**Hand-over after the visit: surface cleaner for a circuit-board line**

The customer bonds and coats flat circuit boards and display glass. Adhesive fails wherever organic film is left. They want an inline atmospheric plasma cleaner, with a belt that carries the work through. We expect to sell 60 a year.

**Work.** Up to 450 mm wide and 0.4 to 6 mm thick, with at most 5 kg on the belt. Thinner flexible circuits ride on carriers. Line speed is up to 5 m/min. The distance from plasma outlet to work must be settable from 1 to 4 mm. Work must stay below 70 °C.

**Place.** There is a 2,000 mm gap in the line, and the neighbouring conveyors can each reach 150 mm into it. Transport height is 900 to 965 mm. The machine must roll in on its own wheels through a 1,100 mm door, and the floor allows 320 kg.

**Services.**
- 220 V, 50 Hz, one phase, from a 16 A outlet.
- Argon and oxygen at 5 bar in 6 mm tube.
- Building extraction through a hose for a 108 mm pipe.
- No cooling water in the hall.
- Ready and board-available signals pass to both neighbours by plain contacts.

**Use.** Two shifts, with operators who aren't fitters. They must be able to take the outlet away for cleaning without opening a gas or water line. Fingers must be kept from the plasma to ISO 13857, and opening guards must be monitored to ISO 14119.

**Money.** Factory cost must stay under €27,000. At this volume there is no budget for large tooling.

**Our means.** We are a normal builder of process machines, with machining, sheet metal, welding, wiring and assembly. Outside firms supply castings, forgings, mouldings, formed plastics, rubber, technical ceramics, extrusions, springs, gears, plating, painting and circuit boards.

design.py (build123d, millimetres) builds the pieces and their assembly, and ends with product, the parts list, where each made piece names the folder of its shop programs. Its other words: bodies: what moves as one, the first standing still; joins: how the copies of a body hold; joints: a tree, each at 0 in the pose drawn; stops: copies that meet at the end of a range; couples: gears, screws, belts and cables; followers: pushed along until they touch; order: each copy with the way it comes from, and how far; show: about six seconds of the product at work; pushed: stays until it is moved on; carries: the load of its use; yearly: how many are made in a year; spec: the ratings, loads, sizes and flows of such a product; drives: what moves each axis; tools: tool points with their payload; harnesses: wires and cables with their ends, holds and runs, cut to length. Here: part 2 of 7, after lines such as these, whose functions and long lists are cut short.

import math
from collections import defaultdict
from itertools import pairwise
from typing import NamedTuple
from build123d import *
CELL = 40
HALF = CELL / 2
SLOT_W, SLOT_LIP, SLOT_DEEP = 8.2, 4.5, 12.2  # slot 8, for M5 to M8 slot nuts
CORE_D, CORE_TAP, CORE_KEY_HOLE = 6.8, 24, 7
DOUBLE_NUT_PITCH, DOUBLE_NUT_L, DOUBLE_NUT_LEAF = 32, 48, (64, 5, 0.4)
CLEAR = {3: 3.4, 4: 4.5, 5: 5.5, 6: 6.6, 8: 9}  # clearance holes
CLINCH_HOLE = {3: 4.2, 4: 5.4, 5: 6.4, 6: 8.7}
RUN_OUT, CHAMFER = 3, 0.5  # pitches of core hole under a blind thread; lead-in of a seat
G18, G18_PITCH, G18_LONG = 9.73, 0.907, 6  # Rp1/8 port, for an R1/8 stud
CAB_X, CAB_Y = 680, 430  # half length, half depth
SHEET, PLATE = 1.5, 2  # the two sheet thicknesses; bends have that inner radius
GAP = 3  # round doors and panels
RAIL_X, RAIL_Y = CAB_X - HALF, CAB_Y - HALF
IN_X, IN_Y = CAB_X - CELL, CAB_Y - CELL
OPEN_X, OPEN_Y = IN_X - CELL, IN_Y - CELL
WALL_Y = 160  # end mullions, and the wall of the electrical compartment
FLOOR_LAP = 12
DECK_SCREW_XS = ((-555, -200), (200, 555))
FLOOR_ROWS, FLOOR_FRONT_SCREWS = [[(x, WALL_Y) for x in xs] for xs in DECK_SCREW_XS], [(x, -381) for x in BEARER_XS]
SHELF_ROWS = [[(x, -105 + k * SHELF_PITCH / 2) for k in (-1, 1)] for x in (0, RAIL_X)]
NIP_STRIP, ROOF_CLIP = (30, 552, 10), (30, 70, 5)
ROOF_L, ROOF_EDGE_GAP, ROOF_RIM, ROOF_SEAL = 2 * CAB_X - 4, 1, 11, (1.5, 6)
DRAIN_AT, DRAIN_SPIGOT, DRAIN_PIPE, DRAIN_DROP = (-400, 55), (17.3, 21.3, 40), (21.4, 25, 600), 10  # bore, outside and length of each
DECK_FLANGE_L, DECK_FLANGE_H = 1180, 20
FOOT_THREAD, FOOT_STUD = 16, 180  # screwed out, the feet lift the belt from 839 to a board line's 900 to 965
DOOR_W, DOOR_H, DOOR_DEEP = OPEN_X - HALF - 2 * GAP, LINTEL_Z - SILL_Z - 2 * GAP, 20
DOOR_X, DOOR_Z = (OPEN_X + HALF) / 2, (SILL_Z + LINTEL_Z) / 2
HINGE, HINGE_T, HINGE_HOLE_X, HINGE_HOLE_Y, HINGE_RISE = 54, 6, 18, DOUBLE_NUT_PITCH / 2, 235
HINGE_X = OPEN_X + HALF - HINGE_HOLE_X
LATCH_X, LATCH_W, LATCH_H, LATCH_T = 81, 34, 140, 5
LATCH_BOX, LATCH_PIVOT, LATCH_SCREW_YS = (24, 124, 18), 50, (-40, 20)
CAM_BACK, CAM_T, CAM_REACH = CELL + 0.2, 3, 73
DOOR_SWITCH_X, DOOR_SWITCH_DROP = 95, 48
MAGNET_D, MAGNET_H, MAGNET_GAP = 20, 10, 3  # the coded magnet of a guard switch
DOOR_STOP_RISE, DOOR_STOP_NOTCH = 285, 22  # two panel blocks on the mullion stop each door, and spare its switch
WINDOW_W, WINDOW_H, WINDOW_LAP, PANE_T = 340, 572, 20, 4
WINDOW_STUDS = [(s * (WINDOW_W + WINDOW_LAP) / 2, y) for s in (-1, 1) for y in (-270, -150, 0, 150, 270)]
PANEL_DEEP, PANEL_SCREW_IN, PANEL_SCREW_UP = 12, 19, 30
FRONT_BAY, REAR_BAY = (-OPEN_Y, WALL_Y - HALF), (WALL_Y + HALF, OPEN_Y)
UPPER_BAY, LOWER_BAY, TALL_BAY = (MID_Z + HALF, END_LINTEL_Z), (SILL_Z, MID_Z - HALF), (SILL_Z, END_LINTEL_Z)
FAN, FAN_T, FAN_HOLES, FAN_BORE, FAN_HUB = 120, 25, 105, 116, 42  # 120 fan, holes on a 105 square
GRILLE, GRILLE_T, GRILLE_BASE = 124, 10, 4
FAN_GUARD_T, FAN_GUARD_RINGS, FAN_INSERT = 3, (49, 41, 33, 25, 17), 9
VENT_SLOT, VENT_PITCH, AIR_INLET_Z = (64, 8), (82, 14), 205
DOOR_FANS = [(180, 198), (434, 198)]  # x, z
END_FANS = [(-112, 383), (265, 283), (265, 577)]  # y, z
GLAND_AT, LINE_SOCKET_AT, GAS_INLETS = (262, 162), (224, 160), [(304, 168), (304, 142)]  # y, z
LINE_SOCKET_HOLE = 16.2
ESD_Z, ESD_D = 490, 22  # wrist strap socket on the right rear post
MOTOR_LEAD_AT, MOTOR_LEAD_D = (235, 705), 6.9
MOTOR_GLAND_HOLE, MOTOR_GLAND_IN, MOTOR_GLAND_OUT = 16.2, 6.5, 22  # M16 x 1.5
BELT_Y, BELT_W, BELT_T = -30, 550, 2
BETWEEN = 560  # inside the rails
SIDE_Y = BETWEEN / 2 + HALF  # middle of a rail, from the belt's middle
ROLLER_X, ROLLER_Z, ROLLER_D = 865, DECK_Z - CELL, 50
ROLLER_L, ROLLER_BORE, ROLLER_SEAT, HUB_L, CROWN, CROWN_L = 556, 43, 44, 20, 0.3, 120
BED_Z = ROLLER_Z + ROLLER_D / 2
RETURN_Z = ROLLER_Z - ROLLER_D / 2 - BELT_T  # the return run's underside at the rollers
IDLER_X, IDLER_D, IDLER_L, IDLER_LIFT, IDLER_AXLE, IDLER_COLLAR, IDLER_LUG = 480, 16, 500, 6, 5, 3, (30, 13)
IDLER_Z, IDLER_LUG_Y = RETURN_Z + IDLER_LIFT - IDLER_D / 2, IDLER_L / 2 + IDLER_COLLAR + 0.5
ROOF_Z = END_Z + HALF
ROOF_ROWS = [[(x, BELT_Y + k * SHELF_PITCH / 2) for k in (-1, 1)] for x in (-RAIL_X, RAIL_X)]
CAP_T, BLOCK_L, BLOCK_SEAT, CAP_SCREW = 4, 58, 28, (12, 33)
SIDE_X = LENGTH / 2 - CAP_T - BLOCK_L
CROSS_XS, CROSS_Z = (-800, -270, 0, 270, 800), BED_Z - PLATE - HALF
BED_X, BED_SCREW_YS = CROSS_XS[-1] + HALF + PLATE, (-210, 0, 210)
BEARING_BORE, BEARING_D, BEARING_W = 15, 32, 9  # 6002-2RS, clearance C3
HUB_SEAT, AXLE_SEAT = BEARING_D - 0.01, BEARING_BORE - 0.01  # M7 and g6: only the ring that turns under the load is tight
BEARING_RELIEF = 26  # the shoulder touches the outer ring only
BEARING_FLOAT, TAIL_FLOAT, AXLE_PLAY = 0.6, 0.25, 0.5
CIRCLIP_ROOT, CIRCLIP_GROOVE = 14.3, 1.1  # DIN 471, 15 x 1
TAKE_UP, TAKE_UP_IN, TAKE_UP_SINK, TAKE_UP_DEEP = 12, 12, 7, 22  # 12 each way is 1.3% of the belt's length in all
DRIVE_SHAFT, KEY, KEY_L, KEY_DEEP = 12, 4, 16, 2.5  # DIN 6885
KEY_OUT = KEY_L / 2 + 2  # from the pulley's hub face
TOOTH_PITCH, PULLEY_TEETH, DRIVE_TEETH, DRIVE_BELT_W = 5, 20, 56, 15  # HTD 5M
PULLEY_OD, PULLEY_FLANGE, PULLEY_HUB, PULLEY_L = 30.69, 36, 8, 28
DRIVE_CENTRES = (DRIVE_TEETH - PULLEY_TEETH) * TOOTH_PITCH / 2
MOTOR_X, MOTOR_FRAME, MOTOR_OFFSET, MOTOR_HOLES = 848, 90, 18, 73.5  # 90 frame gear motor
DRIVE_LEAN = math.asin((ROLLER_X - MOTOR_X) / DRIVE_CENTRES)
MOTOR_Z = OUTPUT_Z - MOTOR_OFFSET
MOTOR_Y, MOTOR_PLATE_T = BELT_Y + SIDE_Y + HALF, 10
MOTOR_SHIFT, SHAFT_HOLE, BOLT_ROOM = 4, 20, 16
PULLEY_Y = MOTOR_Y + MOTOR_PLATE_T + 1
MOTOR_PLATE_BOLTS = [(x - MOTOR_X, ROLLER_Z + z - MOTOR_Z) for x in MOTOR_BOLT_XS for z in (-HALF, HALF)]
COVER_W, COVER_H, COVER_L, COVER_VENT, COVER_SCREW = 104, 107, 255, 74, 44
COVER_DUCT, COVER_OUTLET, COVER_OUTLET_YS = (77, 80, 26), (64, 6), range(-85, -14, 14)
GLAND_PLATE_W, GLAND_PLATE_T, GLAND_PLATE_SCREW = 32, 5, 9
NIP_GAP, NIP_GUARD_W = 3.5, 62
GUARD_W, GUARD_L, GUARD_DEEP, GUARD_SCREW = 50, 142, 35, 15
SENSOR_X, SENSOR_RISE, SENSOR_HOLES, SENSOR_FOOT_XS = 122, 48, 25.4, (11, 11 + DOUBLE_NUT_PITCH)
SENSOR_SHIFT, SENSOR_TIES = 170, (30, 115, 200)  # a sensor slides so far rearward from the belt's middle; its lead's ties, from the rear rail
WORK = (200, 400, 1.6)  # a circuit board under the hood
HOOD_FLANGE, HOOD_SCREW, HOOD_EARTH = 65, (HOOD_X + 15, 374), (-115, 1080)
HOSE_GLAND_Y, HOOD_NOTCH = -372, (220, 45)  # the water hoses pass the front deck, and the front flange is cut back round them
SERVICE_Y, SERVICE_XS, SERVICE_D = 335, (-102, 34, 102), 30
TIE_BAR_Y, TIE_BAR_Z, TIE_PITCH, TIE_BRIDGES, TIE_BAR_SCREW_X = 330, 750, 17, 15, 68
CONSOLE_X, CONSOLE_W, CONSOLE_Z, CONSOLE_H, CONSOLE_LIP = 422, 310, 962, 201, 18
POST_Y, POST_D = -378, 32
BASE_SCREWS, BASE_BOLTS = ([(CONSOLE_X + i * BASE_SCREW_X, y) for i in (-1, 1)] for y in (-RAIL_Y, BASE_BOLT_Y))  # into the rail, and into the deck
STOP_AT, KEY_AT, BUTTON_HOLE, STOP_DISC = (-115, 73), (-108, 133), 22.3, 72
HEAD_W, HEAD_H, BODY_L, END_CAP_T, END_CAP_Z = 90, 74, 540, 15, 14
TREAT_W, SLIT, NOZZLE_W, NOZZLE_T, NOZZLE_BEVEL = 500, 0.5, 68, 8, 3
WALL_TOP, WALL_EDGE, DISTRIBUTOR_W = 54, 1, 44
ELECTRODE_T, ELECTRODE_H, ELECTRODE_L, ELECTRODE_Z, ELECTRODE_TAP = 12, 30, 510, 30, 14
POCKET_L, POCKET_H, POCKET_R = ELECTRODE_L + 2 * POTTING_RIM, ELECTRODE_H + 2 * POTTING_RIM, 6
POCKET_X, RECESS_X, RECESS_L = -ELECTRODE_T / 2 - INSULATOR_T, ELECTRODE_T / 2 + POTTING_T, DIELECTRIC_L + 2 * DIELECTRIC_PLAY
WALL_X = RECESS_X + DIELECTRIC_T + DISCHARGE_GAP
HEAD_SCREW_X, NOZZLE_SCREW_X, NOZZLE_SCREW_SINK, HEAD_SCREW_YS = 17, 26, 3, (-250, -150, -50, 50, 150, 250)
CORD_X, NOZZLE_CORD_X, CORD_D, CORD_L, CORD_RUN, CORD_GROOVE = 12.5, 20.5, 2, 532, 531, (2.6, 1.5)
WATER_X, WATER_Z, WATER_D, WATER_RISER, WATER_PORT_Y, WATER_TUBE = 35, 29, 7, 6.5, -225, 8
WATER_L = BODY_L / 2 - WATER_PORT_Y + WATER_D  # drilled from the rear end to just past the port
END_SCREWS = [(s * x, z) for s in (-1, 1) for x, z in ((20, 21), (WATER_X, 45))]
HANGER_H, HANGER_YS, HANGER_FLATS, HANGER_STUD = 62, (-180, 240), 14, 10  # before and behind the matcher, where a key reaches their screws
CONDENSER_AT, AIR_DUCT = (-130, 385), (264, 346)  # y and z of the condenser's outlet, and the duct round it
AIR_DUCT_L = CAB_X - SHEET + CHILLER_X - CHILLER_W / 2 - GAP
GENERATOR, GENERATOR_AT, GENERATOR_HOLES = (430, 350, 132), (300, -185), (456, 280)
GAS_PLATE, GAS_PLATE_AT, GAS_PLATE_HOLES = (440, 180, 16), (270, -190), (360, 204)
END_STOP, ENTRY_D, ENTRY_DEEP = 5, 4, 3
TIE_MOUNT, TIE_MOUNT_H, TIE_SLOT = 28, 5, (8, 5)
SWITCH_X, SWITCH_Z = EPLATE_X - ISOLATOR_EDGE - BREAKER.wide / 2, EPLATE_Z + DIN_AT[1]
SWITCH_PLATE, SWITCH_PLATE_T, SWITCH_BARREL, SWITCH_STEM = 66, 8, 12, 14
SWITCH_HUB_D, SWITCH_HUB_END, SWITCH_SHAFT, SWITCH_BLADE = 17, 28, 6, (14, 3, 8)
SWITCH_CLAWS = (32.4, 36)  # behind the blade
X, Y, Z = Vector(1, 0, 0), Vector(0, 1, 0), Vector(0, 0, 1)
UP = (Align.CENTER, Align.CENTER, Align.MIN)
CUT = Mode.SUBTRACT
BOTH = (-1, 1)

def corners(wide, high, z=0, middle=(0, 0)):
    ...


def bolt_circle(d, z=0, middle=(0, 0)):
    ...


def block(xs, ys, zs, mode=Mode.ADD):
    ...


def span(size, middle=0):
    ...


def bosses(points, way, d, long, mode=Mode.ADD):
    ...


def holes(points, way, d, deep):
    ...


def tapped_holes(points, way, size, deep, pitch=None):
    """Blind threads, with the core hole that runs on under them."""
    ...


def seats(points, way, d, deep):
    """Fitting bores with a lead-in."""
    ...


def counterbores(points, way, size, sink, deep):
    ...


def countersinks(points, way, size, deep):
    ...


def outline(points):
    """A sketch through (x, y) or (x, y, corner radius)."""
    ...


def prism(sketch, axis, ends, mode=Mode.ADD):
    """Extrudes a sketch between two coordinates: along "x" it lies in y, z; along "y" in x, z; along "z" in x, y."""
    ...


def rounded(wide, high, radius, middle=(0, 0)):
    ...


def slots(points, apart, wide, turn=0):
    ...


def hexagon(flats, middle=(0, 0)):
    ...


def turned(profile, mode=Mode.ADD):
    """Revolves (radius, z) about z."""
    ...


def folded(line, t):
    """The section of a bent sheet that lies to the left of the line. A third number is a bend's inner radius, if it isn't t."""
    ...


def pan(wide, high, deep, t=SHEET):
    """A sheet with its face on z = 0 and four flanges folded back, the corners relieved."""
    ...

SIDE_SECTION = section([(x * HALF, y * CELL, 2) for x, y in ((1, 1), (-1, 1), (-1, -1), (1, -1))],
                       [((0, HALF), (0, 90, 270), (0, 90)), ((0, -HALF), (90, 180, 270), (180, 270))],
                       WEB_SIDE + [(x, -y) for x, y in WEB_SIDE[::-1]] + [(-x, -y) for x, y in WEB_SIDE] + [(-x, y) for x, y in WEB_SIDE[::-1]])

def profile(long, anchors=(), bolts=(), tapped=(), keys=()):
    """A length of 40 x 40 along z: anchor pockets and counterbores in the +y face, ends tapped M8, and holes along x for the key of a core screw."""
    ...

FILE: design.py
def make_floor():
    with BuildPart() as floor:
        Box(2 * (IN_X + FLOOR_LAP), 2 * (IN_Y + FLOOR_LAP), PLATE, align=UP)
        for i in BOTH:
            block((i * (IN_X - 1), i * CAB_X), span(CELL + 2, WALL_Y), (0, PLATE), CUT)
            block(span(CELL + 2), (i * (IN_Y - 1), i * CAB_Y), (0, PLATE), CUT)
            for k in BOTH:
                block((i * (OPEN_X - 1), i * CAB_X), (k * (IN_Y - 1), k * CAB_Y), (0, PLATE), CUT)
                block((i * (IN_X - 1), i * CAB_X), (k * (OPEN_Y - 1), k * CAB_Y), (0, PLATE), CUT)
        holes(sum(FLOOR_ROWS, FLOOR_FRONT_SCREWS), Z, CLEAR[5], PLATE)
        holes(corners(2 * OPEN_X, 2 * OPEN_Y), Z, FOOT_THREAD + 4, PLATE)
        holes(corners(*GAS_PLATE_HOLES, middle=GAS_PLATE_AT), Z, CLINCH_HOLE[4], PLATE)
    return floor.part


def make_shelf():
    front, rear, right = 2 - IN_Y, WALL_Y - HALF - 2, RAIL_X + 10
    with BuildPart() as shelf:
        prism(outline([(-HALF, front, 3), (IN_X - 2, front, 3), (IN_X - 2, 2 - OPEN_Y), (right, 2 - OPEN_Y, 3), (right, rear, 3), (IN_X - 2, rear),
                       (IN_X - 2, rear + HALF, 3), (-HALF, rear + HALF, 3)]), "z", (0, PLATE))
        holes(sum(SHELF_ROWS, []), Z, CLEAR[5], PLATE)
        holes(corners(*GENERATOR_HOLES, middle=GENERATOR_AT), Z, CLINCH_HOLE[5], PLATE)
    return shelf.part


def make_roof():
    """Closes the cabinet under the belt's return run. It is a tray: what leaks from the head runs down its drain, away from the electrics."""
    front, rear = span(BETWEEN - 2 * ROOF_EDGE_GAP, BELT_Y)
    with BuildPart() as roof:
        prism(folded([(front, ROOF_RIM), (front, 0), (rear, 0), (rear, ROOF_RIM)], SHEET), "x", span(ROOF_L))
        holes(sum(ROOF_ROWS, []), Z, CLEAR[5], SHEET)
        holes([DRAIN_AT], Z, DRAIN_SPIGOT[0], SHEET)
    return roof.part


def make_roof_seal():
    """On the roof's rim."""
    thick, wide = ROOF_SEAL
    with BuildPart() as tape:
        Box(ROOF_L, wide, thick, align=UP)
    return tape.part


def make_drain_spigot():
    return ring(*DRAIN_SPIGOT)


def make_drain_pipe():
    """Ends over the drip tray, behind the chiller."""
    return ring(*DRAIN_PIPE)


NIP_SCREWS = [(0, y - BELT_Y, NIP_STRIP[2]) for _, y in ROOF_ROWS[0]]


def make_nip_strip():
    """Leaves 4 under the belt's return run where it passes over the roof: too little for a finger. Bedded in sealant, it dams the roof's end."""
    wide, long, high = NIP_STRIP
    with BuildPart() as strip:
        prism(rounded(wide, long, 3), "z", (0, high))
        countersinks(NIP_SCREWS, -Z, 5, high)
    return strip.part


def make_roof_clip():
    """Under the front conveyor rail: it carries the roof's edge at an idler."""
    wide, long, thick = ROOF_CLIP
    with BuildPart() as clip:
        prism(rounded(wide, long, 3, (0, long / 2 - HALF)), "z", (-thick, 0))
        Hole(CLEAR[8] / 2)
    return clip.part


def make_idler_lug():
    """Its foot is spot-welded on the roof."""
    (wide, high), notch = IDLER_LUG, IDLER_AXLE + 0.4
    floor = IDLER_Z - IDLER_AXLE / 2 - ROOF_Z - SHEET
    with BuildPart() as lug:
        prism(folded([(0, high), (0, 0), (high, 0)], SHEET), "x", span(wide))
        prism(slots([(0, floor + (notch + high) / 2)], high, notch, 90), "y", (0, SHEET), CUT)
    return lug.part


def make_idler_tube():
    return ring(IDLER_AXLE + 0.1, IDLER_D, IDLER_L)


def make_idler_axle():
    r, end = IDLER_AXLE / 2, IDLER_L / 2
    side = [(r, end + 0.1), (r + 2, end + 0.1), (r + 2, end + IDLER_COLLAR), (r, end + IDLER_COLLAR), (r, end + 12), (0, end + 12)]
    with BuildPart() as axle:
        turned(side + [(x, -z) for x, z in side[::-1]])
    return axle.part


def deck_screws(side):
    return [(x, side * RAIL_Y) for xs in DECK_SCREW_XS for x in xs]


def post_cores(side):
    return [(i * (IN_X + k * HALF), side * (IN_Y - k * HALF)) for i in BOTH for k in BOTH]


def hood_screws(side):
    return [(i * HOOD_SCREW[0], side * HOOD_SCREW[1]) for i in BOTH]


def deck(side, inner):
    """A flange, relieved at its ends, stiffens the edge along the conveyor."""
    root = inner + side * 3 * PLATE
    prism(outline([(-CAB_X, inner), (-CAB_X, side * CAB_Y, CELL), (CAB_X, side * CAB_Y, CELL), (CAB_X, inner)]), "z", (0, PLATE))
    block(span(DECK_FLANGE_L + 2 * PLATE), (inner, root), (0, PLATE), CUT)
    prism(folded([(root, PLATE), (inner, PLATE), (inner, PLATE - DECK_FLANGE_H)][::side], PLATE), "x", span(DECK_FLANGE_L))
    holes(deck_screws(side), Z, CLEAR[5], PLATE)
    holes(hood_screws(side), Z, CLINCH_HOLE[5], PLATE)
    holes(post_cores(side), Z, CLEAR[8], PLATE)


HOSE_GLANDS = [(i * WATER_X, HOSE_GLAND_Y) for i in BOTH]


def make_front_deck():
    with BuildPart() as sheet:
        deck(-1, BELT_Y - SIDE_Y - HALF)
        holes(BASE_SCREWS, Z, CLEAR[6], PLATE)
        holes(BASE_BOLTS, Z, CLINCH_HOLE[6], PLATE)
        holes([(CONSOLE_X, POST_Y)], Z, POST_D - 2 * PLATE, PLATE)
        holes(HOSE_GLANDS, Z, MOTOR_GLAND_HOLE, PLATE)
    return sheet.part


def make_rear_deck():
    drop = PLATE + 1 - 2 * CELL
    with BuildPart() as sheet:
        deck(1, MOTOR_Y)
        for i in BOTH:  # tabs close the ends behind the conveyor
            block((i * (CAB_X - 3 * PLATE), i * CAB_X), (MOTOR_Y, OPEN_Y + 1), (0, PLATE), CUT)
            prism(folded([(i * CAB_X, drop), (i * CAB_X, PLATE), (i * (CAB_X - 3 * PLATE), PLATE)][::i], PLATE), "y", (MOTOR_Y, OPEN_Y - 1))
        holes([(x, SERVICE_Y) for x in SERVICE_XS], Z, SERVICE_D, PLATE)
    return sheet.part


TIE_XS = [TIE_PITCH * (k - TIE_BRIDGES // 2) for k in range(TIE_BRIDGES)]
TIE_SLOT_XS = [TIE_PITCH * (k - TIE_BRIDGES / 2) for k in range(TIE_BRIDGES + 1)]


def make_tie_bar():
    """Hangs on the rear conveyor rail."""
    back, drop = TIE_BAR_Y - MOTOR_Y - PLATE, TIE_BAR_Z - ROLLER_Z + HALF
    with BuildPart() as comb:
        prism(folded([(0, 12), (0, -16), (back, -16), (back, drop - 16)], PLATE), "x", span((TIE_BRIDGES + 1) * TIE_PITCH))
        prism(slots([(x, drop) for x in TIE_SLOT_XS], *TIE_SLOT, 90), "y", (back, back + PLATE), CUT)
        holes([(i * TIE_BAR_SCREW_X, 0, 0) for i in BOTH], Y, CLEAR[5], PLATE)
    return comb.part


# ---------------------------------------------------------------- doors, panels and fans


def fan_cutout(x, y):
    holes([(x, y)], -Z, FAN_BORE, SHEET)
    holes(corners(FAN_HOLES, FAN_HOLES, middle=(x, y)), -Z, CLEAR[4], SHEET)


def vents(x, y, columns, rows):
    grid = [(x + (i - (columns - 1) / 2) * VENT_PITCH[0], y + (k - (rows - 1) / 2) * VENT_PITCH[1]) for i in range(columns) for k in range(rows)]
    prism(slots(grid, *VENT_SLOT), "z", (-SHEET, 0), CUT)


def door(hand):
    """About the middle of its face, hinged toward hand x."""
    pan(DOOR_W, DOOR_H, DOOR_DEEP)
    holes([(hand * (HINGE_X - HINGE_HOLE_X - DOOR_X), i * HINGE_RISE + k * HINGE_HOLE_Y) for i in BOTH for k in BOTH], -Z, CLINCH_HOLE[5], SHEET)
    block(span(LATCH_BOX[0] + 0.4, hand * (LATCH_X - DOOR_X)), span(LATCH_BOX[1] + 0.4), (-SHEET, 0), CUT)
    for k in BOTH:
        block(span(4 * SHEET, -hand * DOOR_W / 2), span(DOOR_STOP_NOTCH, k * DOOR_STOP_RISE), (-DOOR_DEEP, -PANEL_DEEP), CUT)


def make_window_door():
    with BuildPart() as sheet:
        door(-1)
        prism(rounded(WINDOW_W, WINDOW_H, 8), "z", (-SHEET, 0), CUT)
        holes(WINDOW_STUDS, -Z, 4, SHEET)
    return sheet.part


def make_fan_door():
    with BuildPart() as sheet:
        door(1)
        for x, z in DOOR_FANS:
            fan_cutout(x - DOOR_X, z - DOOR_Z)
    return sheet.part


def rear_door(hand):
    """The chiller draws room air through its slots, under the electrical plates."""
    door(hand)
    vents(0, AIR_INLET_Z - DOOR_Z, 5, 9)


def make_rear_door():
    with BuildPart() as sheet:
        rear_door(1)
    return sheet.part


def make_switch_door():
    x, y = DOOR_X - SWITCH_X, SWITCH_Z - DOOR_Z
    with BuildPart() as sheet:
        rear_door(-1)
        holes([(x, y)], -Z, BUTTON_HOLE, SHEET)
        block(span(3.2, x), (y, y + 13), (-SHEET, 0), CUT)  # notch against turning
    return sheet.part


def make_switch_plate():
    """Two claws reach behind the shaft's blade: turned on, it can't pass between them, and the door stays shut."""
    near, far = SWITCH_CLAWS
    bore, eye = SWITCH_HUB_D / 2 + 0.2, 0.75 * SWITCH_SHAFT
    with BuildPart() as plate:
        prism(rounded(SWITCH_PLATE, SWITCH_PLATE, 6), "z", (0, SWITCH_PLATE_T))
        chamfer(plate.edges().group_by(Axis.Z)[-1], 1.5)
        bosses([(0, 0, 0)], -Z, 22, SWITCH_BARREL)
        block(span(3), (10, 12.7), (-1.4, 0))
        Hole(SWITCH_STEM / 2 + 0.1)
        turned([(bore, -SWITCH_BARREL), (10.1, -SWITCH_BARREL), (10.1, -far), (eye + 2, -far), (eye, 2 - far), (eye, -near), (bore, -near)])
        block(span(SWITCH_PLATE), span(SWITCH_SHAFT + 1), (-far, -SWITCH_BARREL - 4), CUT)
    return plate.part


def make_switch_knob():
    """When it is off, the slot in its hub lies level and lets the door swing clear of the shaft's blade."""
    seat, neck, stem, hub = SWITCH_PLATE_T + 0.1, -SWITCH_BARREL - 0.1, SWITCH_STEM / 2, SWITCH_HUB_D / 2
    slot = SWITCH_BLADE[1] / 2 + 0.1
    mouth = [(slot + 2, -SWITCH_HUB_END), (slot, 3 - SWITCH_HUB_END), (slot, SWITCH_BLADE[2] + 3 - SWITCH_HUB_END)]
    with BuildPart() as knob:
        turned([(0, -SWITCH_HUB_END), (hub, -SWITCH_HUB_END), (hub, neck), (stem, neck), (stem, seat), (25, seat), (25, seat + 7, 2), (0, seat + 7)])
        prism(rounded(58, 13, 5), "z", (seat, seat + 26))
        fillet(knob.edges().group_by(Axis.Z)[-1], 2)
        prism(outline(mouth + [(-y, z) for y, z in mouth[::-1]]), "x", span(SWITCH_HUB_D), CUT)
    return knob.part


def make_window_pane():
    with BuildPart() as pane:
        prism(rounded(WINDOW_W + 2 * WINDOW_LAP, WINDOW_H + 2 * WINDOW_LAP, 8), "z", (0, PANE_T))
        holes(WINDOW_STUDS, Z, 5, PANE_T)
    return pane.part


def hinge_leaf(side, knuckles):
    prism(outline([(side * (HINGE_T + 0.3), -HINGE / 2), (side * HINGE / 2, -HINGE / 2, 4), (side * HINGE / 2, HINGE / 2, 4),
                   (side * (HINGE_T + 0.3), HINGE / 2)]), "z", (0, HINGE_T))
    for y0, y1 in knuckles:
        block((0, side * (HINGE_T + 1)), (y0, y1), (0, HINGE_T))
        bosses([(0, y0, HINGE_T)], Y, 2 * HINGE_T - 0.4, y1 - y0)
    countersinks([(side * HINGE_HOLE_X, k * HINGE_HOLE_Y, HINGE_T) for k in BOTH], -Z, 5, HINGE_T)


def make_hinge_frame_leaf():
    with BuildPart() as leaf:
        hinge_leaf(1, [(-HINGE / 2, -HINGE / 4), (HINGE / 4, HINGE / 2)])
        bosses([(0, -HINGE / 2, HINGE_T)], Y, 5, HINGE)
    return leaf.part


def make_hinge_door_leaf():
    with BuildPart() as leaf:
        hinge_leaf(-1, [span(HINGE / 2 - 0.2)])
        holes([(0, -HINGE / 2, HINGE_T)], Y, 5.1, HINGE)
    return leaf.part


def make_latch_body():
    wide, high, deep = LATCH_BOX
    with BuildPart() as body:
        prism(rounded(LATCH_W, LATCH_H, 5), "z", (0, LATCH_T))
        chamfer(body.edges().group_by(Axis.Z)[-1], 1.5)
        block(span(wide), span(high), (-deep, 0))
        block(span(19), (-32, LATCH_PIVOT), (1.8, LATCH_T), CUT)  # the handle lies here
        holes([(0, LATCH_PIVOT, LATCH_T)], -Z, 20.4, LATCH_T + 2)
        holes([(0, LATCH_PIVOT)], -Z, 10, deep)
        holes([(0, y, -deep) for y in LATCH_SCREW_YS], Z, 4, 10)
    return body.part


def make_latch_lock():
    """Push button and key barrel."""
    with BuildPart() as lock:
        prism(rounded(15, 12, 2, (0, -42)), "z", (LATCH_T, LATCH_T + 2))
        bosses([(0, -55, LATCH_T)], Z, 15, 2)
        block(span(1.6), span(8, -55), (LATCH_T + 0.5, LATCH_T + 2), CUT)
    return lock.part


def make_latch_spindle():
    with BuildPart() as spindle:
        turned([(0, 8), (10, 8), (10, -2), (4.95, -2), (4.95, -LATCH_BOX[2] - 0.1), (7, -LATCH_BOX[2] - 0.1), (7, -CAM_BACK), (0, -CAM_BACK)])
        block(span(8), span(8), (-CAM_BACK - CAM_T + 0.2, -CAM_BACK))
        block(span(8.2), (-10, 4), (1, 8), CUT)
        holes([(-8, 0, LATCH_T)], X, 3.1, 16)
        holes([(0, 0, -CAM_BACK - CAM_T)], Z, 5, 13)
    return spindle.part


def make_latch_handle():
    with BuildPart() as handle:
        prism(rounded(18, 70, 3, (0, -45.5)), "z", (2, 8))
        block(span(8), (-12, 0), (2, 8))
        bosses([(-4, 0, LATCH_T)], X, 6, 8)
        bosses([(-7.9, 0, LATCH_T)], X, 3, 15.8)
    return handle.part


def make_latch_cam():
    with BuildPart() as cam:
        prism(outline([(-CAM_REACH, -9, 4), (10, -9, 6), (10, 9, 6), (-CAM_REACH, 9, 4)]), "z", (-CAM_T, 0))
        block(span(8.05), span(8.05), (-CAM_T, 0), CUT)
    return cam.part


def make_latch_clamp():
    edge, back = LATCH_BOX[0] / 2 + 5, -LATCH_BOX[2] - PLATE
    with BuildPart() as clamp:
        prism(folded([(-edge, -SHEET), (-edge, back), (edge, back), (edge, -SHEET)], PLATE), "y", (LATCH_SCREW_YS[0] - 10, LATCH_SCREW_YS[1] + 10))
        holes([(0, y, back) for y in LATCH_SCREW_YS], Z, CLEAR[4], PLATE)
    return clamp.part


DOOR_CLAMPS = [(x, -62, 9) for x in (-7.5, -2.5, 2.5, 7.5)]


def make_door_switch():
    """Hangs on the top rail's inner face."""
    with BuildPart() as switch:
        prism(rounded(DOUBLE_NUT_L, 20, 3), "z", (0, PLATE))
        block(span(24), (-62, -8), (0, 18))
        bosses([(0, -DOOR_SWITCH_DROP, 0)], -Z, MAGNET_D, CELL - SHEET - MAGNET_H - MAGNET_GAP)
        holes([(x, 0) for x in span(DOUBLE_NUT_PITCH)], Z, CLEAR[5], PLATE)
        holes(DOOR_CLAMPS, Y, ENTRY_D, ENTRY_DEEP)
    return switch.part


def make_coded_magnet():
    """Bonded to its guard, so that it can't be unscrewed to cheat the switch."""
    with BuildPart() as magnet:
        Cylinder(MAGNET_D / 2, MAGNET_H, align=UP)
        chamfer(magnet.edges().group_by(Axis.Z)[-1], 1)
    return magnet.part


def panel_screws(ys, zs):
    return [(y, z) for y in (ys[0] + PANEL_SCREW_IN, ys[1] - PANEL_SCREW_IN) for z in (zs[0] + PANEL_SCREW_UP, zs[1] - PANEL_SCREW_UP)]


def in_bay(points, ys, zs):
    return [(y - sum(ys) / 2, z - sum(zs) / 2) for y, z in points]


def panel(ys, zs):
    pan(ys[1] - ys[0] - 2 * GAP, zs[1] - zs[0] - 2 * GAP, PANEL_DEEP)
    holes(in_bay(panel_screws(ys, zs), ys, zs), -Z, CLEAR[5], SHEET)


def make_upper_end_panel():
    with BuildPart() as sheet:
        panel(FRONT_BAY, UPPER_BAY)
        fan_cutout(*in_bay(END_FANS, FRONT_BAY, UPPER_BAY)[0])
    return sheet.part


def make_lower_end_panel():
    with BuildPart() as sheet:
        panel(FRONT_BAY, LOWER_BAY)
    return sheet.part


def make_inlet_panel():
    with BuildPart() as sheet:
        panel(REAR_BAY, TALL_BAY)
        for spot in in_bay(END_FANS[1:], REAR_BAY, TALL_BAY):
            fan_cutout(*spot)
        for spots, d in (([GLAND_AT], 20.2), ([LINE_SOCKET_AT], LINE_SOCKET_HOLE), (GAS_INLETS, 14.2), ([MOTOR_LEAD_AT], MOTOR_GLAND_HOLE)):
            holes(in_bay(spots, REAR_BAY, TALL_BAY), -Z, d, SHEET)
    return sheet.part


def make_vent_panel():
    y, z = in_bay([CONDENSER_AT], FRONT_BAY, TALL_BAY)[0]
    with BuildPart() as sheet:
        panel(FRONT_BAY, TALL_BAY)
        vents(-y, z, 3, 23)
    return sheet.part


def make_air_duct_half():
    """Two of them lead the condenser's 1300 W straight out through the vent panel."""
    w, h = AIR_DUCT[0] / 2, AIR_DUCT[1] / 2
    with BuildPart() as half:
        prism(folded([(-w, -h), (w, -h), (w, h - SHEET)], SHEET), "z", (0, AIR_DUCT_L))
    return half.part


def make_blank_panel():
    with BuildPart() as sheet:
        panel(REAR_BAY, TALL_BAY)
        holes([(-y, z) for y, z in in_bay([LINE_SOCKET_AT], REAR_BAY, TALL_BAY)], -Z, LINE_SOCKET_HOLE, SHEET)
    return sheet.part


def make_panel_block():
    """Its foot locks in the slot by a quarter turn about x."""
    top = HALF - SHEET
    with BuildPart() as clip:
        prism(outline([(0, -8), (26, -8), (26, top), (9, top), (9, 6), (0, 6)]), "y", span(16))
        bosses([(0, 0, 0)], -X, 7.8, SLOT_LIP)
        block((-SLOT_LIP - 3, -SLOT_LIP), span(7.9), span(15))
        holes([(PANEL_SCREW_IN, 0, top)], -Z, 5, 14)
    return clip.part


def make_fan_frame():
    with BuildPart() as frame:
        for zs in ((0, 4), (FAN_T - 4, FAN_T)):
            prism(rounded(FAN, FAN, 6), "z", zs)
        Cylinder(FAN / 2 - 0.2, FAN_T, align=UP)
        bosses(corners(FAN_HOLES, FAN_HOLES), Z, 9, FAN_T)
        holes([(0, 0)], Z, FAN_BORE, FAN_T)
        Cylinder(FAN_HUB / 2, 3.4, align=UP)
        Cylinder(4, 16, align=UP)
        for size in ((FAN_BORE + 1, 4.4), (4.4, FAN_BORE + 1)):
            Box(*size, 3.4, align=UP)
        holes(corners(FAN_HOLES, FAN_HOLES), Z, 4, FAN_T)
    return frame.part


def make_fan_rotor():
    with BuildPart() as blade:
        prism(outline([(-9, 6), (-7.5, 6), (9, 22), (7.5, 22)]), "x", (FAN_HUB / 2 - 3, FAN_BORE / 2 - 2.5))
    with BuildPart() as rotor:
        turned([(4.05, 3.8), (FAN_HUB / 2, 3.8), (FAN_HUB / 2, FAN_T - 1, 1.5), (0, FAN_T - 1), (0, 16.1), (4.05, 16.1)])
        with PolarLocations(0, 7):
            add(blade.part)
    return rotor.part


def make_fan_guard():
    with BuildPart() as guard:
        with BuildSketch():
            RectangleRounded(FAN, FAN, 6)
            Circle(FAN_BORE / 2 - 2, mode=CUT)
            for r in FAN_GUARD_RINGS:
                Circle(r + 1)
                Circle(r - 1, mode=CUT)
            Circle(10)
            for turn in (45, 135):
                Rectangle(FAN_BORE, 3, rotation=turn)
        extrude(amount=FAN_GUARD_T)
        holes(corners(FAN_HOLES, FAN_HOLES), Z, CLEAR[4], FAN_GUARD_T)
    return guard.part


def make_grille_base():
    with BuildPart() as base:
        with BuildSketch():
            RectangleRounded(GRILLE - 4, GRILLE - 4, 5)
            Circle(FAN_BORE / 2 - 1, mode=CUT)
            for r in (46, 34, 22):
                Circle(r + 1)
                Circle(r - 1, mode=CUT)
            for turn in (0, 90):
                Rectangle(FAN_BORE, 3, rotation=turn)
        extrude(amount=GRILLE_BASE)
        countersinks(corners(FAN_HOLES, FAN_HOLES, GRILLE_BASE), -Z, 4, GRILLE_BASE)
    return base.part


def make_filter_mat():
    with BuildPart() as mat:
        prism(rounded(GRILLE - 4, GRILLE - 4, 5), "z", (GRILLE_BASE, GRILLE_T - 2))
    return mat.part


def make_grille_cover():
    with BuildPart() as cover:
        with BuildSketch(Plane.XY.offset(GRILLE_T - 2)):
            RectangleRounded(GRILLE, GRILLE, 7)
            Circle(FAN_BORE / 2 - 1, mode=CUT)
            for r in (42, 26):
                Circle(r + 1.5)
                Circle(r - 1.5, mode=CUT)
            Circle(10)
            for turn in (0, 45, 90, 135):
                Rectangle(FAN_BORE, 3, rotation=turn)
        extrude(amount=2)
        with BuildSketch():
            RectangleRounded(GRILLE, GRILLE, 7)
            RectangleRounded(GRILLE - 4, GRILLE - 4, 5, mode=CUT)
        extrude(amount=GRILLE_T - 2)
    return cover.part


def make_cable_gland():
    with BuildPart() as gland:
        turned([(0, -9), (10, -9), (10, 0), (12, 0), (12, 27, 6), (0, 27)])
        for zs in ((0, 6), (8, 17)):
            prism(hexagon(25), "z", zs)
        Hole(5.3)
    return gland.part


def make_small_gland(d):
    """M16 x 1.5, closed on a line of this diameter."""
    with BuildPart() as gland:
        turned([(0, -MOTOR_GLAND_IN), (8, -MOTOR_GLAND_IN), (8, 0), (9, 0), (9, MOTOR_GLAND_OUT, 4), (0, MOTOR_GLAND_OUT)])
        for zs in ((0, 5), (7, 15)):
            prism(hexagon(20), "z", zs)
        Hole(d / 2 + 0.05)
    return gland.part


def make_gas_bulkhead():
    with BuildPart() as union:
        turned([(2, -20), (5, -20), (5, -17), (7, -17), (7, 0), (6.5, 0), (6.5, 12), (5, 12), (5, 15), (2, 15)])
        prism(hexagon(17), "z", (0, 5))
        Hole(2)
        holes([(0, 0, 15)], -Z, 6.2, 15)
        holes([(0, 0, -20)], Z, 6.2, 15)
    return union.part


def make_line_socket():
    """Handshake with a neighbour in the line, one at each end: an input and a contact."""
    with BuildPart() as socket:
        turned([(0, -12), (8, -12), (8, 0), (10, 0), (10, 2), (8, 2), (8, 9), (6.5, 9), (6.5, 1), (0, 1)])
        bosses(bolt_circle(7, 1), Z, 1.5, 6)
    return socket.part


def make_panel_nut(d):
    with BuildPart() as nut:
        prism(hexagon(d + 4), "z", (0, 5))
        Hole(d / 2)
    return nut.part


def make_earth_socket():
    with BuildPart() as socket:
        turned([(0, -10), (2.5, -10), (2.5, 0), (ESD_D / 2, 0), (ESD_D / 2, 16, 5), (2, 16), (2, 3), (0, 3)])
    return socket.part


# ---------------------------------------------------------------- conveyor


def make_conveyor_rail():
    with BuildPart() as rail:
        extrude(SIDE_SECTION, amount=2 * SIDE_X)
        for z, way in ((0, Z), (2 * SIDE_X, -Z)):
            holes([(0, k * HALF, z) for k in BOTH], way, 8, CORE_TAP)
        holes([(-HALF, CROSS_Z - ROLLER_Z, SIDE_X + x) for x in CROSS_XS], X, CLEAR[8], CELL)
    return rail.part


def make_cross_member():
    return profile(BETWEEN, tapped=(0, BETWEEN))


BED_HOLD_DOWNS = [(0, y, 0) for y in BED_SCREW_YS]


def make_slider_bed():
    """Screwed down on the cross member under the head, so that the work's load doesn't change the gap."""
    with BuildPart() as bed:
        prism(folded([(BED_X, -34), (BED_X, 0), (-BED_X, 0), (-BED_X, -34)], PLATE), "y", span(BETWEEN - 4))
        for i in BOTH:
            holes([(i * BED_X, y, CROSS_Z - BED_Z) for y in BED_SCREW_YS], -i * X, CLEAR[5], PLATE)
        countersinks(BED_HOLD_DOWNS, -Z, 3, PLATE)
    return bed.part


AXLE_IN = ROLLER_X - SIDE_X  # the roller's axis, from the rail's end

def rail_block():
    """Butts on the rail's end at x = 0; z runs outward from the face beside the belt. Turned over, it serves the other side."""
    prism(rounded(2 * CELL, CELL, 2, (0, HALF)), "x", (0, BLOCK_L))
    counterbores([(BLOCK_L, k * HALF, HALF) for k in BOTH], -X, 8, BLOCK_L - BLOCK_SEAT, BLOCK_L)
    tapped_holes([(BLOCK_L, k * CAP_SCREW[1], CAP_SCREW[0]) for k in BOTH], -X, 4, 10)


def bearing_seat(deep):
    """H7: the standing outer ring slides in."""
    seats([(AXLE_IN, 0)], Z, BEARING_D, deep)
    holes([(AXLE_IN, 0)], Z, BEARING_RELIEF, deep + 2)


def make_front_drive_block():
    """Its seat is deeper than the bearing, and so takes up the sawn length of the cross members."""
    with BuildPart() as housing:
        rail_block()
        bearing_seat(BEARING_W + BEARING_FLOAT)
    return housing.part


def make_rear_drive_block():
    with BuildPart() as housing:
        rail_block()
        bearing_seat(BEARING_W)
        holes([(AXLE_IN, 0)], Z, BEARING_BORE + 1, CELL)
    return housing.part


def make_take_up_block():
    with BuildPart() as housing:
        rail_block()
        prism(slots([(AXLE_IN, 0)], 2 * TAKE_UP, BEARING_BORE), "z", (0, TAKE_UP_DEEP), CUT)
        counterbores([(BLOCK_L, 0, TAKE_UP_IN)], -X, 6, TAKE_UP_SINK, BLOCK_L - AXLE_IN)
    return housing.part


def block_cap():
    prism(rounded(2 * CELL, CELL, 2, (0, HALF)), "z", (0, CAP_T))
    countersinks([(k * CAP_SCREW[1], CAP_SCREW[0], CAP_T) for k in BOTH], -Z, 4, CAP_T)


def make_drive_cap():
    with BuildPart() as cap:
        block_cap()
    return cap.part


def make_take_up_cap():
    with BuildPart() as cap:
        block_cap()
        holes([(0, TAKE_UP_IN)], Z, 7, CAP_T)  # for the tracking key
    return cap.part


def make_roller_tube():
    """Crowned, so that the belt tracks."""
    r, end = ROLLER_D / 2, ROLLER_L / 2
    side = [(r, end - CROWN_L), (r - CROWN, end), (ROLLER_SEAT / 2 + CHAMFER, end), (ROLLER_SEAT / 2, end - CHAMFER), (ROLLER_SEAT / 2, end - HUB_L),
            (ROLLER_BORE / 2, end - HUB_L)]
    with BuildPart() as tube:
        turned(side + [(x, -z) for x, z in side[::-1]])
    return tube.part


SHOULDER = (BETWEEN - ROLLER_L) / 2  # from the tube's end to the bearing
HUB_R, SEAT_R = ROLLER_SEAT / 2 + 0.02, BEARING_BORE / 2 + 0.005  # press fit, k5
HUB = [(HUB_R - 0.5, -HUB_L), (HUB_R, 1.5 - HUB_L), (HUB_R, 0)]
JOURNAL = [(0, -HUB_L), *HUB, (9.5, 0), (9.5, SHOULDER), (SEAT_R, SHOULDER), (SEAT_R, SHOULDER + BEARING_W)]
PULLEY_OUT = PULLEY_Y - BELT_Y - ROLLER_L / 2


def keyway(z):
    prism(slots([(0, z)], KEY_L - KEY, KEY, 90), "x", (DRIVE_SHAFT / 2 - KEY_DEEP, DRIVE_SHAFT), CUT)


def make_front_journal():
    end = SHOULDER + BEARING_W + 1
    with BuildPart() as journal:
        turned([*JOURNAL, (SEAT_R - 0.5, end), (0, end)])
    return journal.part


def make_drive_journal():
    r, end = DRIVE_SHAFT / 2 - 0.01, PULLEY_OUT + PULLEY_L
    with BuildPart() as journal:
        turned([*JOURNAL, (7.3, SHOULDER + BEARING_W + 1), (7.3, PULLEY_OUT), (r, PULLEY_OUT), (r, end - 0.5), (r - 0.5, end), (0, end)])
        keyway(PULLEY_OUT + KEY_OUT)
    return journal.part


def make_tail_hub():
    r = HUB_SEAT / 2
    with BuildPart() as hub:
        turned([(BEARING_RELIEF / 2, -HUB_L), *HUB, (r + CHAMFER, 0), (r, -CHAMFER), (r, -BEARING_W), (BEARING_RELIEF / 2, -BEARING_W)])
    return hub.part


AXLE_D, AXLE_END = 20, BETWEEN / 2 + TAKE_UP_DEEP - AXLE_PLAY
AXLE_SHOULDER, AXLE_GROOVE = ROLLER_L / 2 - BEARING_W - TAIL_FLOAT, ROLLER_L / 2 + TAIL_FLOAT


def make_tail_axle():
    """Each bearing floats between a shoulder and a circlip."""
    r, groove = BEARING_BORE / 2 - 0.04, (AXLE_GROOVE, AXLE_GROOVE + CIRCLIP_GROOVE)
    side = [(AXLE_D / 2, AXLE_SHOULDER), (AXLE_SEAT / 2, AXLE_SHOULDER), (AXLE_SEAT / 2, groove[0]), *[(CIRCLIP_ROOT / 2, z) for z in groove],
            (r, groove[1]), (r, AXLE_END - CHAMFER), (r - CHAMFER, AXLE_END), (0, AXLE_END)]
    with BuildPart() as axle:
        turned(side + [(x, -z) for x, z in side[::-1]])
        holes([(-AXLE_D / 2, 0, k * (BETWEEN / 2 + TAKE_UP_IN)) for k in BOTH], X, 6, AXLE_D)
    return axle.part


def ring(bore, d, high):
    with BuildPart() as part:
        Cylinder(d / 2, high, align=UP)
        Hole(bore / 2)
    return part.part


def make_bearing_inner_ring():
    return ring(BEARING_BORE, 20.4, BEARING_W)


def make_bearing_outer_ring():
    return ring(21, BEARING_D, BEARING_W)


def make_circlip():
    r = CIRCLIP_ROOT / 2
    with BuildPart() as clip:
        with BuildSketch():
            with Locations((0, 0.4)):
                Circle(r + 1.8)
            with Locations((0, -r)):
                RectangleRounded(10, 6, 1.5)
            Circle(r, mode=CUT)
            with Locations((0, -r)):
                Rectangle(3.3, r, mode=CUT)
            with Locations(*[(i * 3.3, -r - 1.3) for i in BOTH]):
                Circle(0.85, mode=CUT)
        extrude(amount=1)
    return clip.part


def belt_loop(r):
    with BuildSketch() as loop:
        SlotCenterToCenter(2 * ROLLER_X, 2 * r)
        add(outline([(-ROLLER_X, -r), (ROLLER_X, -r), (IDLER_X, IDLER_LIFT - r), (-IDLER_X, IDLER_LIFT - r)]), mode=CUT)
    return loop.sketch


def make_belt():
    with BuildPart() as belt:
        prism(belt_loop(ROLLER_D / 2 + BELT_T), "y", span(BELT_W))
        prism(belt_loop(ROLLER_D / 2), "y", span(BELT_W), CUT)
    return belt.part


def make_work_board():
    with BuildPart() as board:
        Box(*WORK, align=UP)
    return board.part


def guard_screws():
    """In x and z from the motor's axis, between the two runs of the toothed belt."""
    return [(s * math.sin(DRIVE_LEAN), MOTOR_OFFSET + s * math.cos(DRIVE_LEAN)) for s in span(2 * GUARD_SCREW, DRIVE_CENTRES / 2)]


def edge_screws(x, z):
    """A pair in an upright edge of the motor plate."""
    return [(x, MOTOR_PLATE_T / 2, k * z) for k in BOTH]


def make_motor_plate():
    """About the motor's axis."""
    w, h, roller = COVER_W / 2 - SHEET, COVER_H / 2 - SHEET, ROLLER_Z - MOTOR_Z
    left, low, top = MOTOR_PLATE_BOLTS[0][0] - 14, roller - CELL + 2, roller + CELL - 4
    with BuildPart() as plate:
        prism(outline([(-w, -h, 3), (w, -h, 3), (w, h), (w - 4, low), (w - 4, top, 8), (left, top, 5), (left, low, 5), (-w, low, 8)]), "y", (0, MOTOR_PLATE_T))
        holes([(0, 0, MOTOR_OFFSET), (ROLLER_X - MOTOR_X, 0, roller)], Y, SHAFT_HOLE, MOTOR_PLATE_T)
        holes([(x, 0, z) for x, z in MOTOR_PLATE_BOLTS], Y, CLEAR[6], MOTOR_PLATE_T)
        holes([(CROSS_XS[-1] - MOTOR_X, 0, CROSS_Z - MOTOR_Z)], Y, BOLT_ROOM, MOTOR_PLATE_T)  # over the cross member's bolt
        prism(slots([p[:2] for p in corners(MOTOR_HOLES, MOTOR_HOLES)], MOTOR_SHIFT, CLEAR[6], 90), "y", (0, MOTOR_PLATE_T), CUT)  # to tension the toothed belt
        holes([(x, 0, z) for x, z in guard_screws()], Y, 4, MOTOR_PLATE_T)
        tapped_holes(edge_screws(-w, COVER_SCREW), X, 4, 8)
        tapped_holes(edge_screws(w, COVER_SCREW), -X, 4, 8)
        tapped_holes(edge_screws(-w, GLAND_PLATE_SCREW), X, 4, 9)
    return plate.part


def make_gear_motor_case():
    with BuildPart() as case:
        prism(rounded(MOTOR_FRAME, MOTOR_FRAME, 6), "y", (-75, 0))
        bosses([(0, -75, 0)], -Y, MOTOR_FRAME - 4, 105)
        bosses([(0, -180, 0)], -Y, MOTOR_FRAME, 45)  # fan cowl
        holes([(x, 0, z) for x, z, _ in corners(MOTOR_HOLES, MOTOR_HOLES)], -Y, 6, 14)
        holes([(0, 0, MOTOR_OFFSET)], -Y, DRIVE_SHAFT + 0.1, 20)
    return case.part


def make_gear_motor_shaft():
    out = PULLEY_Y - MOTOR_Y
    with BuildPart() as shaft:
        bosses([(0, 0, -20)], Z, DRIVE_SHAFT - 0.02, 20 + out + PULLEY_L)
        keyway(out + KEY_OUT)
    return shaft.part


def make_key():
    with BuildPart() as key:
        prism(slots([(0, 0)], KEY_L - KEY, KEY), "z", (0, KEY))
    return key.part


def make_pulley():
    with BuildPart() as pulley:
        with BuildSketch(Plane.XY.offset(PULLEY_HUB)):
            Circle(PULLEY_OD / 2)
            with PolarLocations(PULLEY_OD / 2 - 0.6, PULLEY_TEETH):
                Circle(1.55, mode=CUT)
        extrude(amount=PULLEY_L - PULLEY_HUB)
        bosses([(0, 0, PULLEY_HUB), (0, 0, PULLEY_L - 1.5)], Z, PULLEY_FLANGE, 1.5)
        Cylinder(12, PULLEY_HUB, align=UP)
        Hole(DRIVE_SHAFT / 2)
        block((0, DRIVE_SHAFT / 2 + 1.8), span(KEY), (0, PULLEY_L), CUT)
        holes([(0, 0, PULLEY_HUB / 2)], -X, 4, 12)
    return pulley.part


def make_toothed_belt():
    """Drawn to the pulleys' tips, without teeth"""
    with BuildPart() as belt:
        prism(slots([(DRIVE_CENTRES / 2, 0)], DRIVE_CENTRES, PULLEY_OD + 3.5), "z", span(DRIVE_BELT_W))
        prism(slots([(DRIVE_CENTRES / 2, 0)], DRIVE_CENTRES, PULLEY_OD), "z", span(DRIVE_BELT_W), CUT)
    return belt.part


def make_belt_guard():
    with BuildPart() as guard:
        pan(GUARD_L, GUARD_W, GUARD_DEEP + 1)
        holes([(k * GUARD_SCREW, 0) for k in BOTH], -Z, CLEAR[4], SHEET)
    return guard.part


COVER_END = MOTOR_PLATE_T + 2  # the cover's sides reach over the motor plate
MOTOR_LEAD_Y = -90  # from the motor's face
GLAND_PLATE_X, GLAND_PLATE_Y = SHEET - COVER_W / 2 - GLAND_PLATE_T, MOTOR_LEAD_Y - GLAND_PLATE_W / 2


def make_motor_cover():
    """Top, outer side and bottom. The motor's air leaves by 2470 mm2 of slots under the gearbox."""
    w, h = COVER_W / 2, COVER_H / 2
    with BuildPart() as cover:
        prism(folded([(SHEET - w, -h), (w, -h), (w, h), (SHEET - w, h)], SHEET), "y", (SHEET - COVER_L, COVER_END))
        block((-w, w), (-0.5, COVER_END), (h - 5, h), CUT)
        block((-w, 2 * SHEET - w), (-COVER_L, 2 * SHEET - COVER_L), (-h, h), CUT)
        holes(edge_screws(w, COVER_SCREW), -X, CLEAR[4], SHEET)
        prism(slots([(0, y) for y in COVER_OUTLET_YS], *COVER_OUTLET), "z", (-h, SHEET - h), CUT)
    return cover.part


def make_motor_cover_end():
    """Vented end and inner side. Its open slot passes along the gland plate, so that the cover comes off with the motor wired."""
    w = COVER_W / 2
    with BuildPart() as end:
        prism(folded([(-w, COVER_END), (-w, -COVER_L), (w, -COVER_L)], SHEET), "z", span(COVER_H))
        holes([(0, -COVER_L, 0)], Y, COVER_VENT - 4, SHEET)
        holes(edge_screws(-w, COVER_SCREW), X, CLEAR[4], SHEET)
        prism(rounded(2 * (COVER_END - GLAND_PLATE_Y + 1), GLAND_PLATE_W + 2, 3, (COVER_END, 0)), "x", (-w, SHEET - w), CUT)
    return end.part


def make_gland_plate():
    """Goes over the motor's lead, and is screwed to the motor plate's edge."""
    x = GLAND_PLATE_X
    with BuildPart() as plate:
        prism(rounded(COVER_END - GLAND_PLATE_Y, GLAND_PLATE_W, 3, ((COVER_END + GLAND_PLATE_Y) / 2, 0)), "x", (x, x + GLAND_PLATE_T))
        holes([(x, MOTOR_LEAD_Y, 0)], X, 16, GLAND_PLATE_T)
        holes(edge_screws(x, GLAND_PLATE_SCREW), X, CLEAR[4], GLAND_PLATE_T)
    return plate.part


def make_motor_duct():
    """From the vent to the fan's cowl: the fan draws only room air, and its 12 m3/h carry off 30 W with a rise of 8 K."""
    return ring(*COVER_DUCT)


def make_nip_guard():
    """Fills the gap between the motor's cover and the return run. Its face stands square to the belt, under the roller."""
    face, low, top = ROLLER_X - MOTOR_X + 2 * SHEET, COVER_H / 2, RETURN_Z - NIP_GAP - MOTOR_Z
    with BuildPart() as guard:
        prism(folded([(face, low), (face, top), (face - NIP_GUARD_W, top), (face - NIP_GUARD_W, low)], SHEET), "y",
              (2 * SHEET - COVER_L, BELT_Y + ROLLER_L / 2 - MOTOR_Y))
    return guard.part


def make_motor_vent():
    r = COVER_VENT / 2
    with BuildPart() as vent:
        turned([(0, 2), (r, 2, 1), (r, 0), (r - 2, 0), (r - 2, -SHEET), (r - 1.6, -SHEET), (r - 2.4, -5), (r - 3.2, -5), (r - 3.2, 0.5), (0, 0.5)])
        for radius, count in ((0, 1), (9.5, 6), (19, 12), (28.5, 18)):
            with PolarLocations(radius, count):
                Hole(3.5)
    return vent.part


def sensor_bracket(hand):
    """Spans the belt from the rear rail, its origin, to the front one."""
    top, legs = SENSOR_RISE + 10, (0, -2 * SIDE_Y)
    with BuildPart() as bracket:
        for y in legs:
            prism(folded([(0, top), (0, 0), (hand * 50, 0)][::hand], PLATE), "y", span(24, y))
        block((0, hand * PLATE), legs, (top - 20, top))
        holes([(hand * x, y) for x in SENSOR_FOOT_XS for y in legs], Z, CLEAR[5], PLATE)
        prism(slots([(SENSOR_SHIFT / 2 - SIDE_Y, SENSOR_RISE)], SENSOR_SHIFT + SENSOR_HOLES, CLEAR[3]), "x", (0, hand * PLATE), CUT)
    return bracket.part


def make_entry_bracket():
    return sensor_bracket(1)


def make_exit_bracket():
    return sensor_bracket(-1)


def make_part_sensor():
    with BuildPart() as sensor:
        prism(rounded(31, 20, 1.5, (0, -4)), "z", (0, 10.8))
        holes([(x, 0) for x in span(SENSOR_HOLES)], Z, 3.2, 10.8)
        block(span(18), (-14, -13.5), (2, 8.8), CUT)  # lens
    return sensor.part


# ---------------------------------------------------------------- plasma head


def head_screws(x, z, sides=BOTH):
    return [(s * x, y, z) for s in sides for y in HEAD_SCREW_YS]


def hanger_points(z, sides=BOTH):
    return [(s * WATER_X, y, z) for s in sides for y in HANGER_YS]


def cooled_wall(side, *edge):
    """One side of the head, up to the earthed face of the discharge gap, with a water bore along its length. edge: the radius of its inner edges."""
    (wide, deep), foot, out = CORD_GROOVE, side * NOZZLE_W / 2, side * HEAD_W / 2
    port = [(side * WATER_X, WATER_PORT_Y, WALL_TOP)]
    prism(outline([(WALL_X, NOZZLE_T, *edge), (foot, NOZZLE_T), (foot, END_CAP_Z), (out, END_CAP_Z), (out, WALL_TOP), (WALL_X, WALL_TOP, *edge)]),
          "y", span(BODY_L))
    holes([(side * WATER_X, BODY_L / 2, WATER_Z)], -Y, WATER_D, WATER_L)
    holes(port, -Z, WATER_RISER, WALL_TOP - WATER_Z)
    tapped_holes(port, -Z, G18, G18_LONG + 2, G18_PITCH)
    prism(slots([(side * CORD_X, 0)], CORD_RUN, wide, 90), "z", (WALL_TOP - deep, WALL_TOP), CUT)
    prism(slots([(side * NOZZLE_CORD_X, 0)], CORD_RUN, wide, 90), "z", (NOZZLE_T, NOZZLE_T + deep), CUT)
    tapped_holes(head_screws(HEAD_SCREW_X, WALL_TOP, [side]), -Z, 4, 12)
    counterbores(head_screws(NOZZLE_SCREW_X, WALL_TOP, [side]), -Z, 4, NOZZLE_SCREW_SINK, WALL_TOP)
    tapped_holes(hanger_points(WALL_TOP, [side]), -Z, 6, 12)
    for k in BOTH:
        tapped_holes([(x, k * BODY_L / 2, z) for x, z in END_SCREWS if x * side > 0], -k * Y, 5, 12)


def make_head_wall():
    """Earthed electrode."""
    with BuildPart() as wall:
        cooled_wall(1, WALL_EDGE)
    return wall.part


def electrode_pocket(mode):
    prism(rounded(POCKET_L, POCKET_H, POCKET_R, (0, ELECTRODE_Z)), "x", (POCKET_X, RECESS_X), mode)


FEED_SEAT = (0, 0, ELECTRODE_Z + ELECTRODE_H / 2)
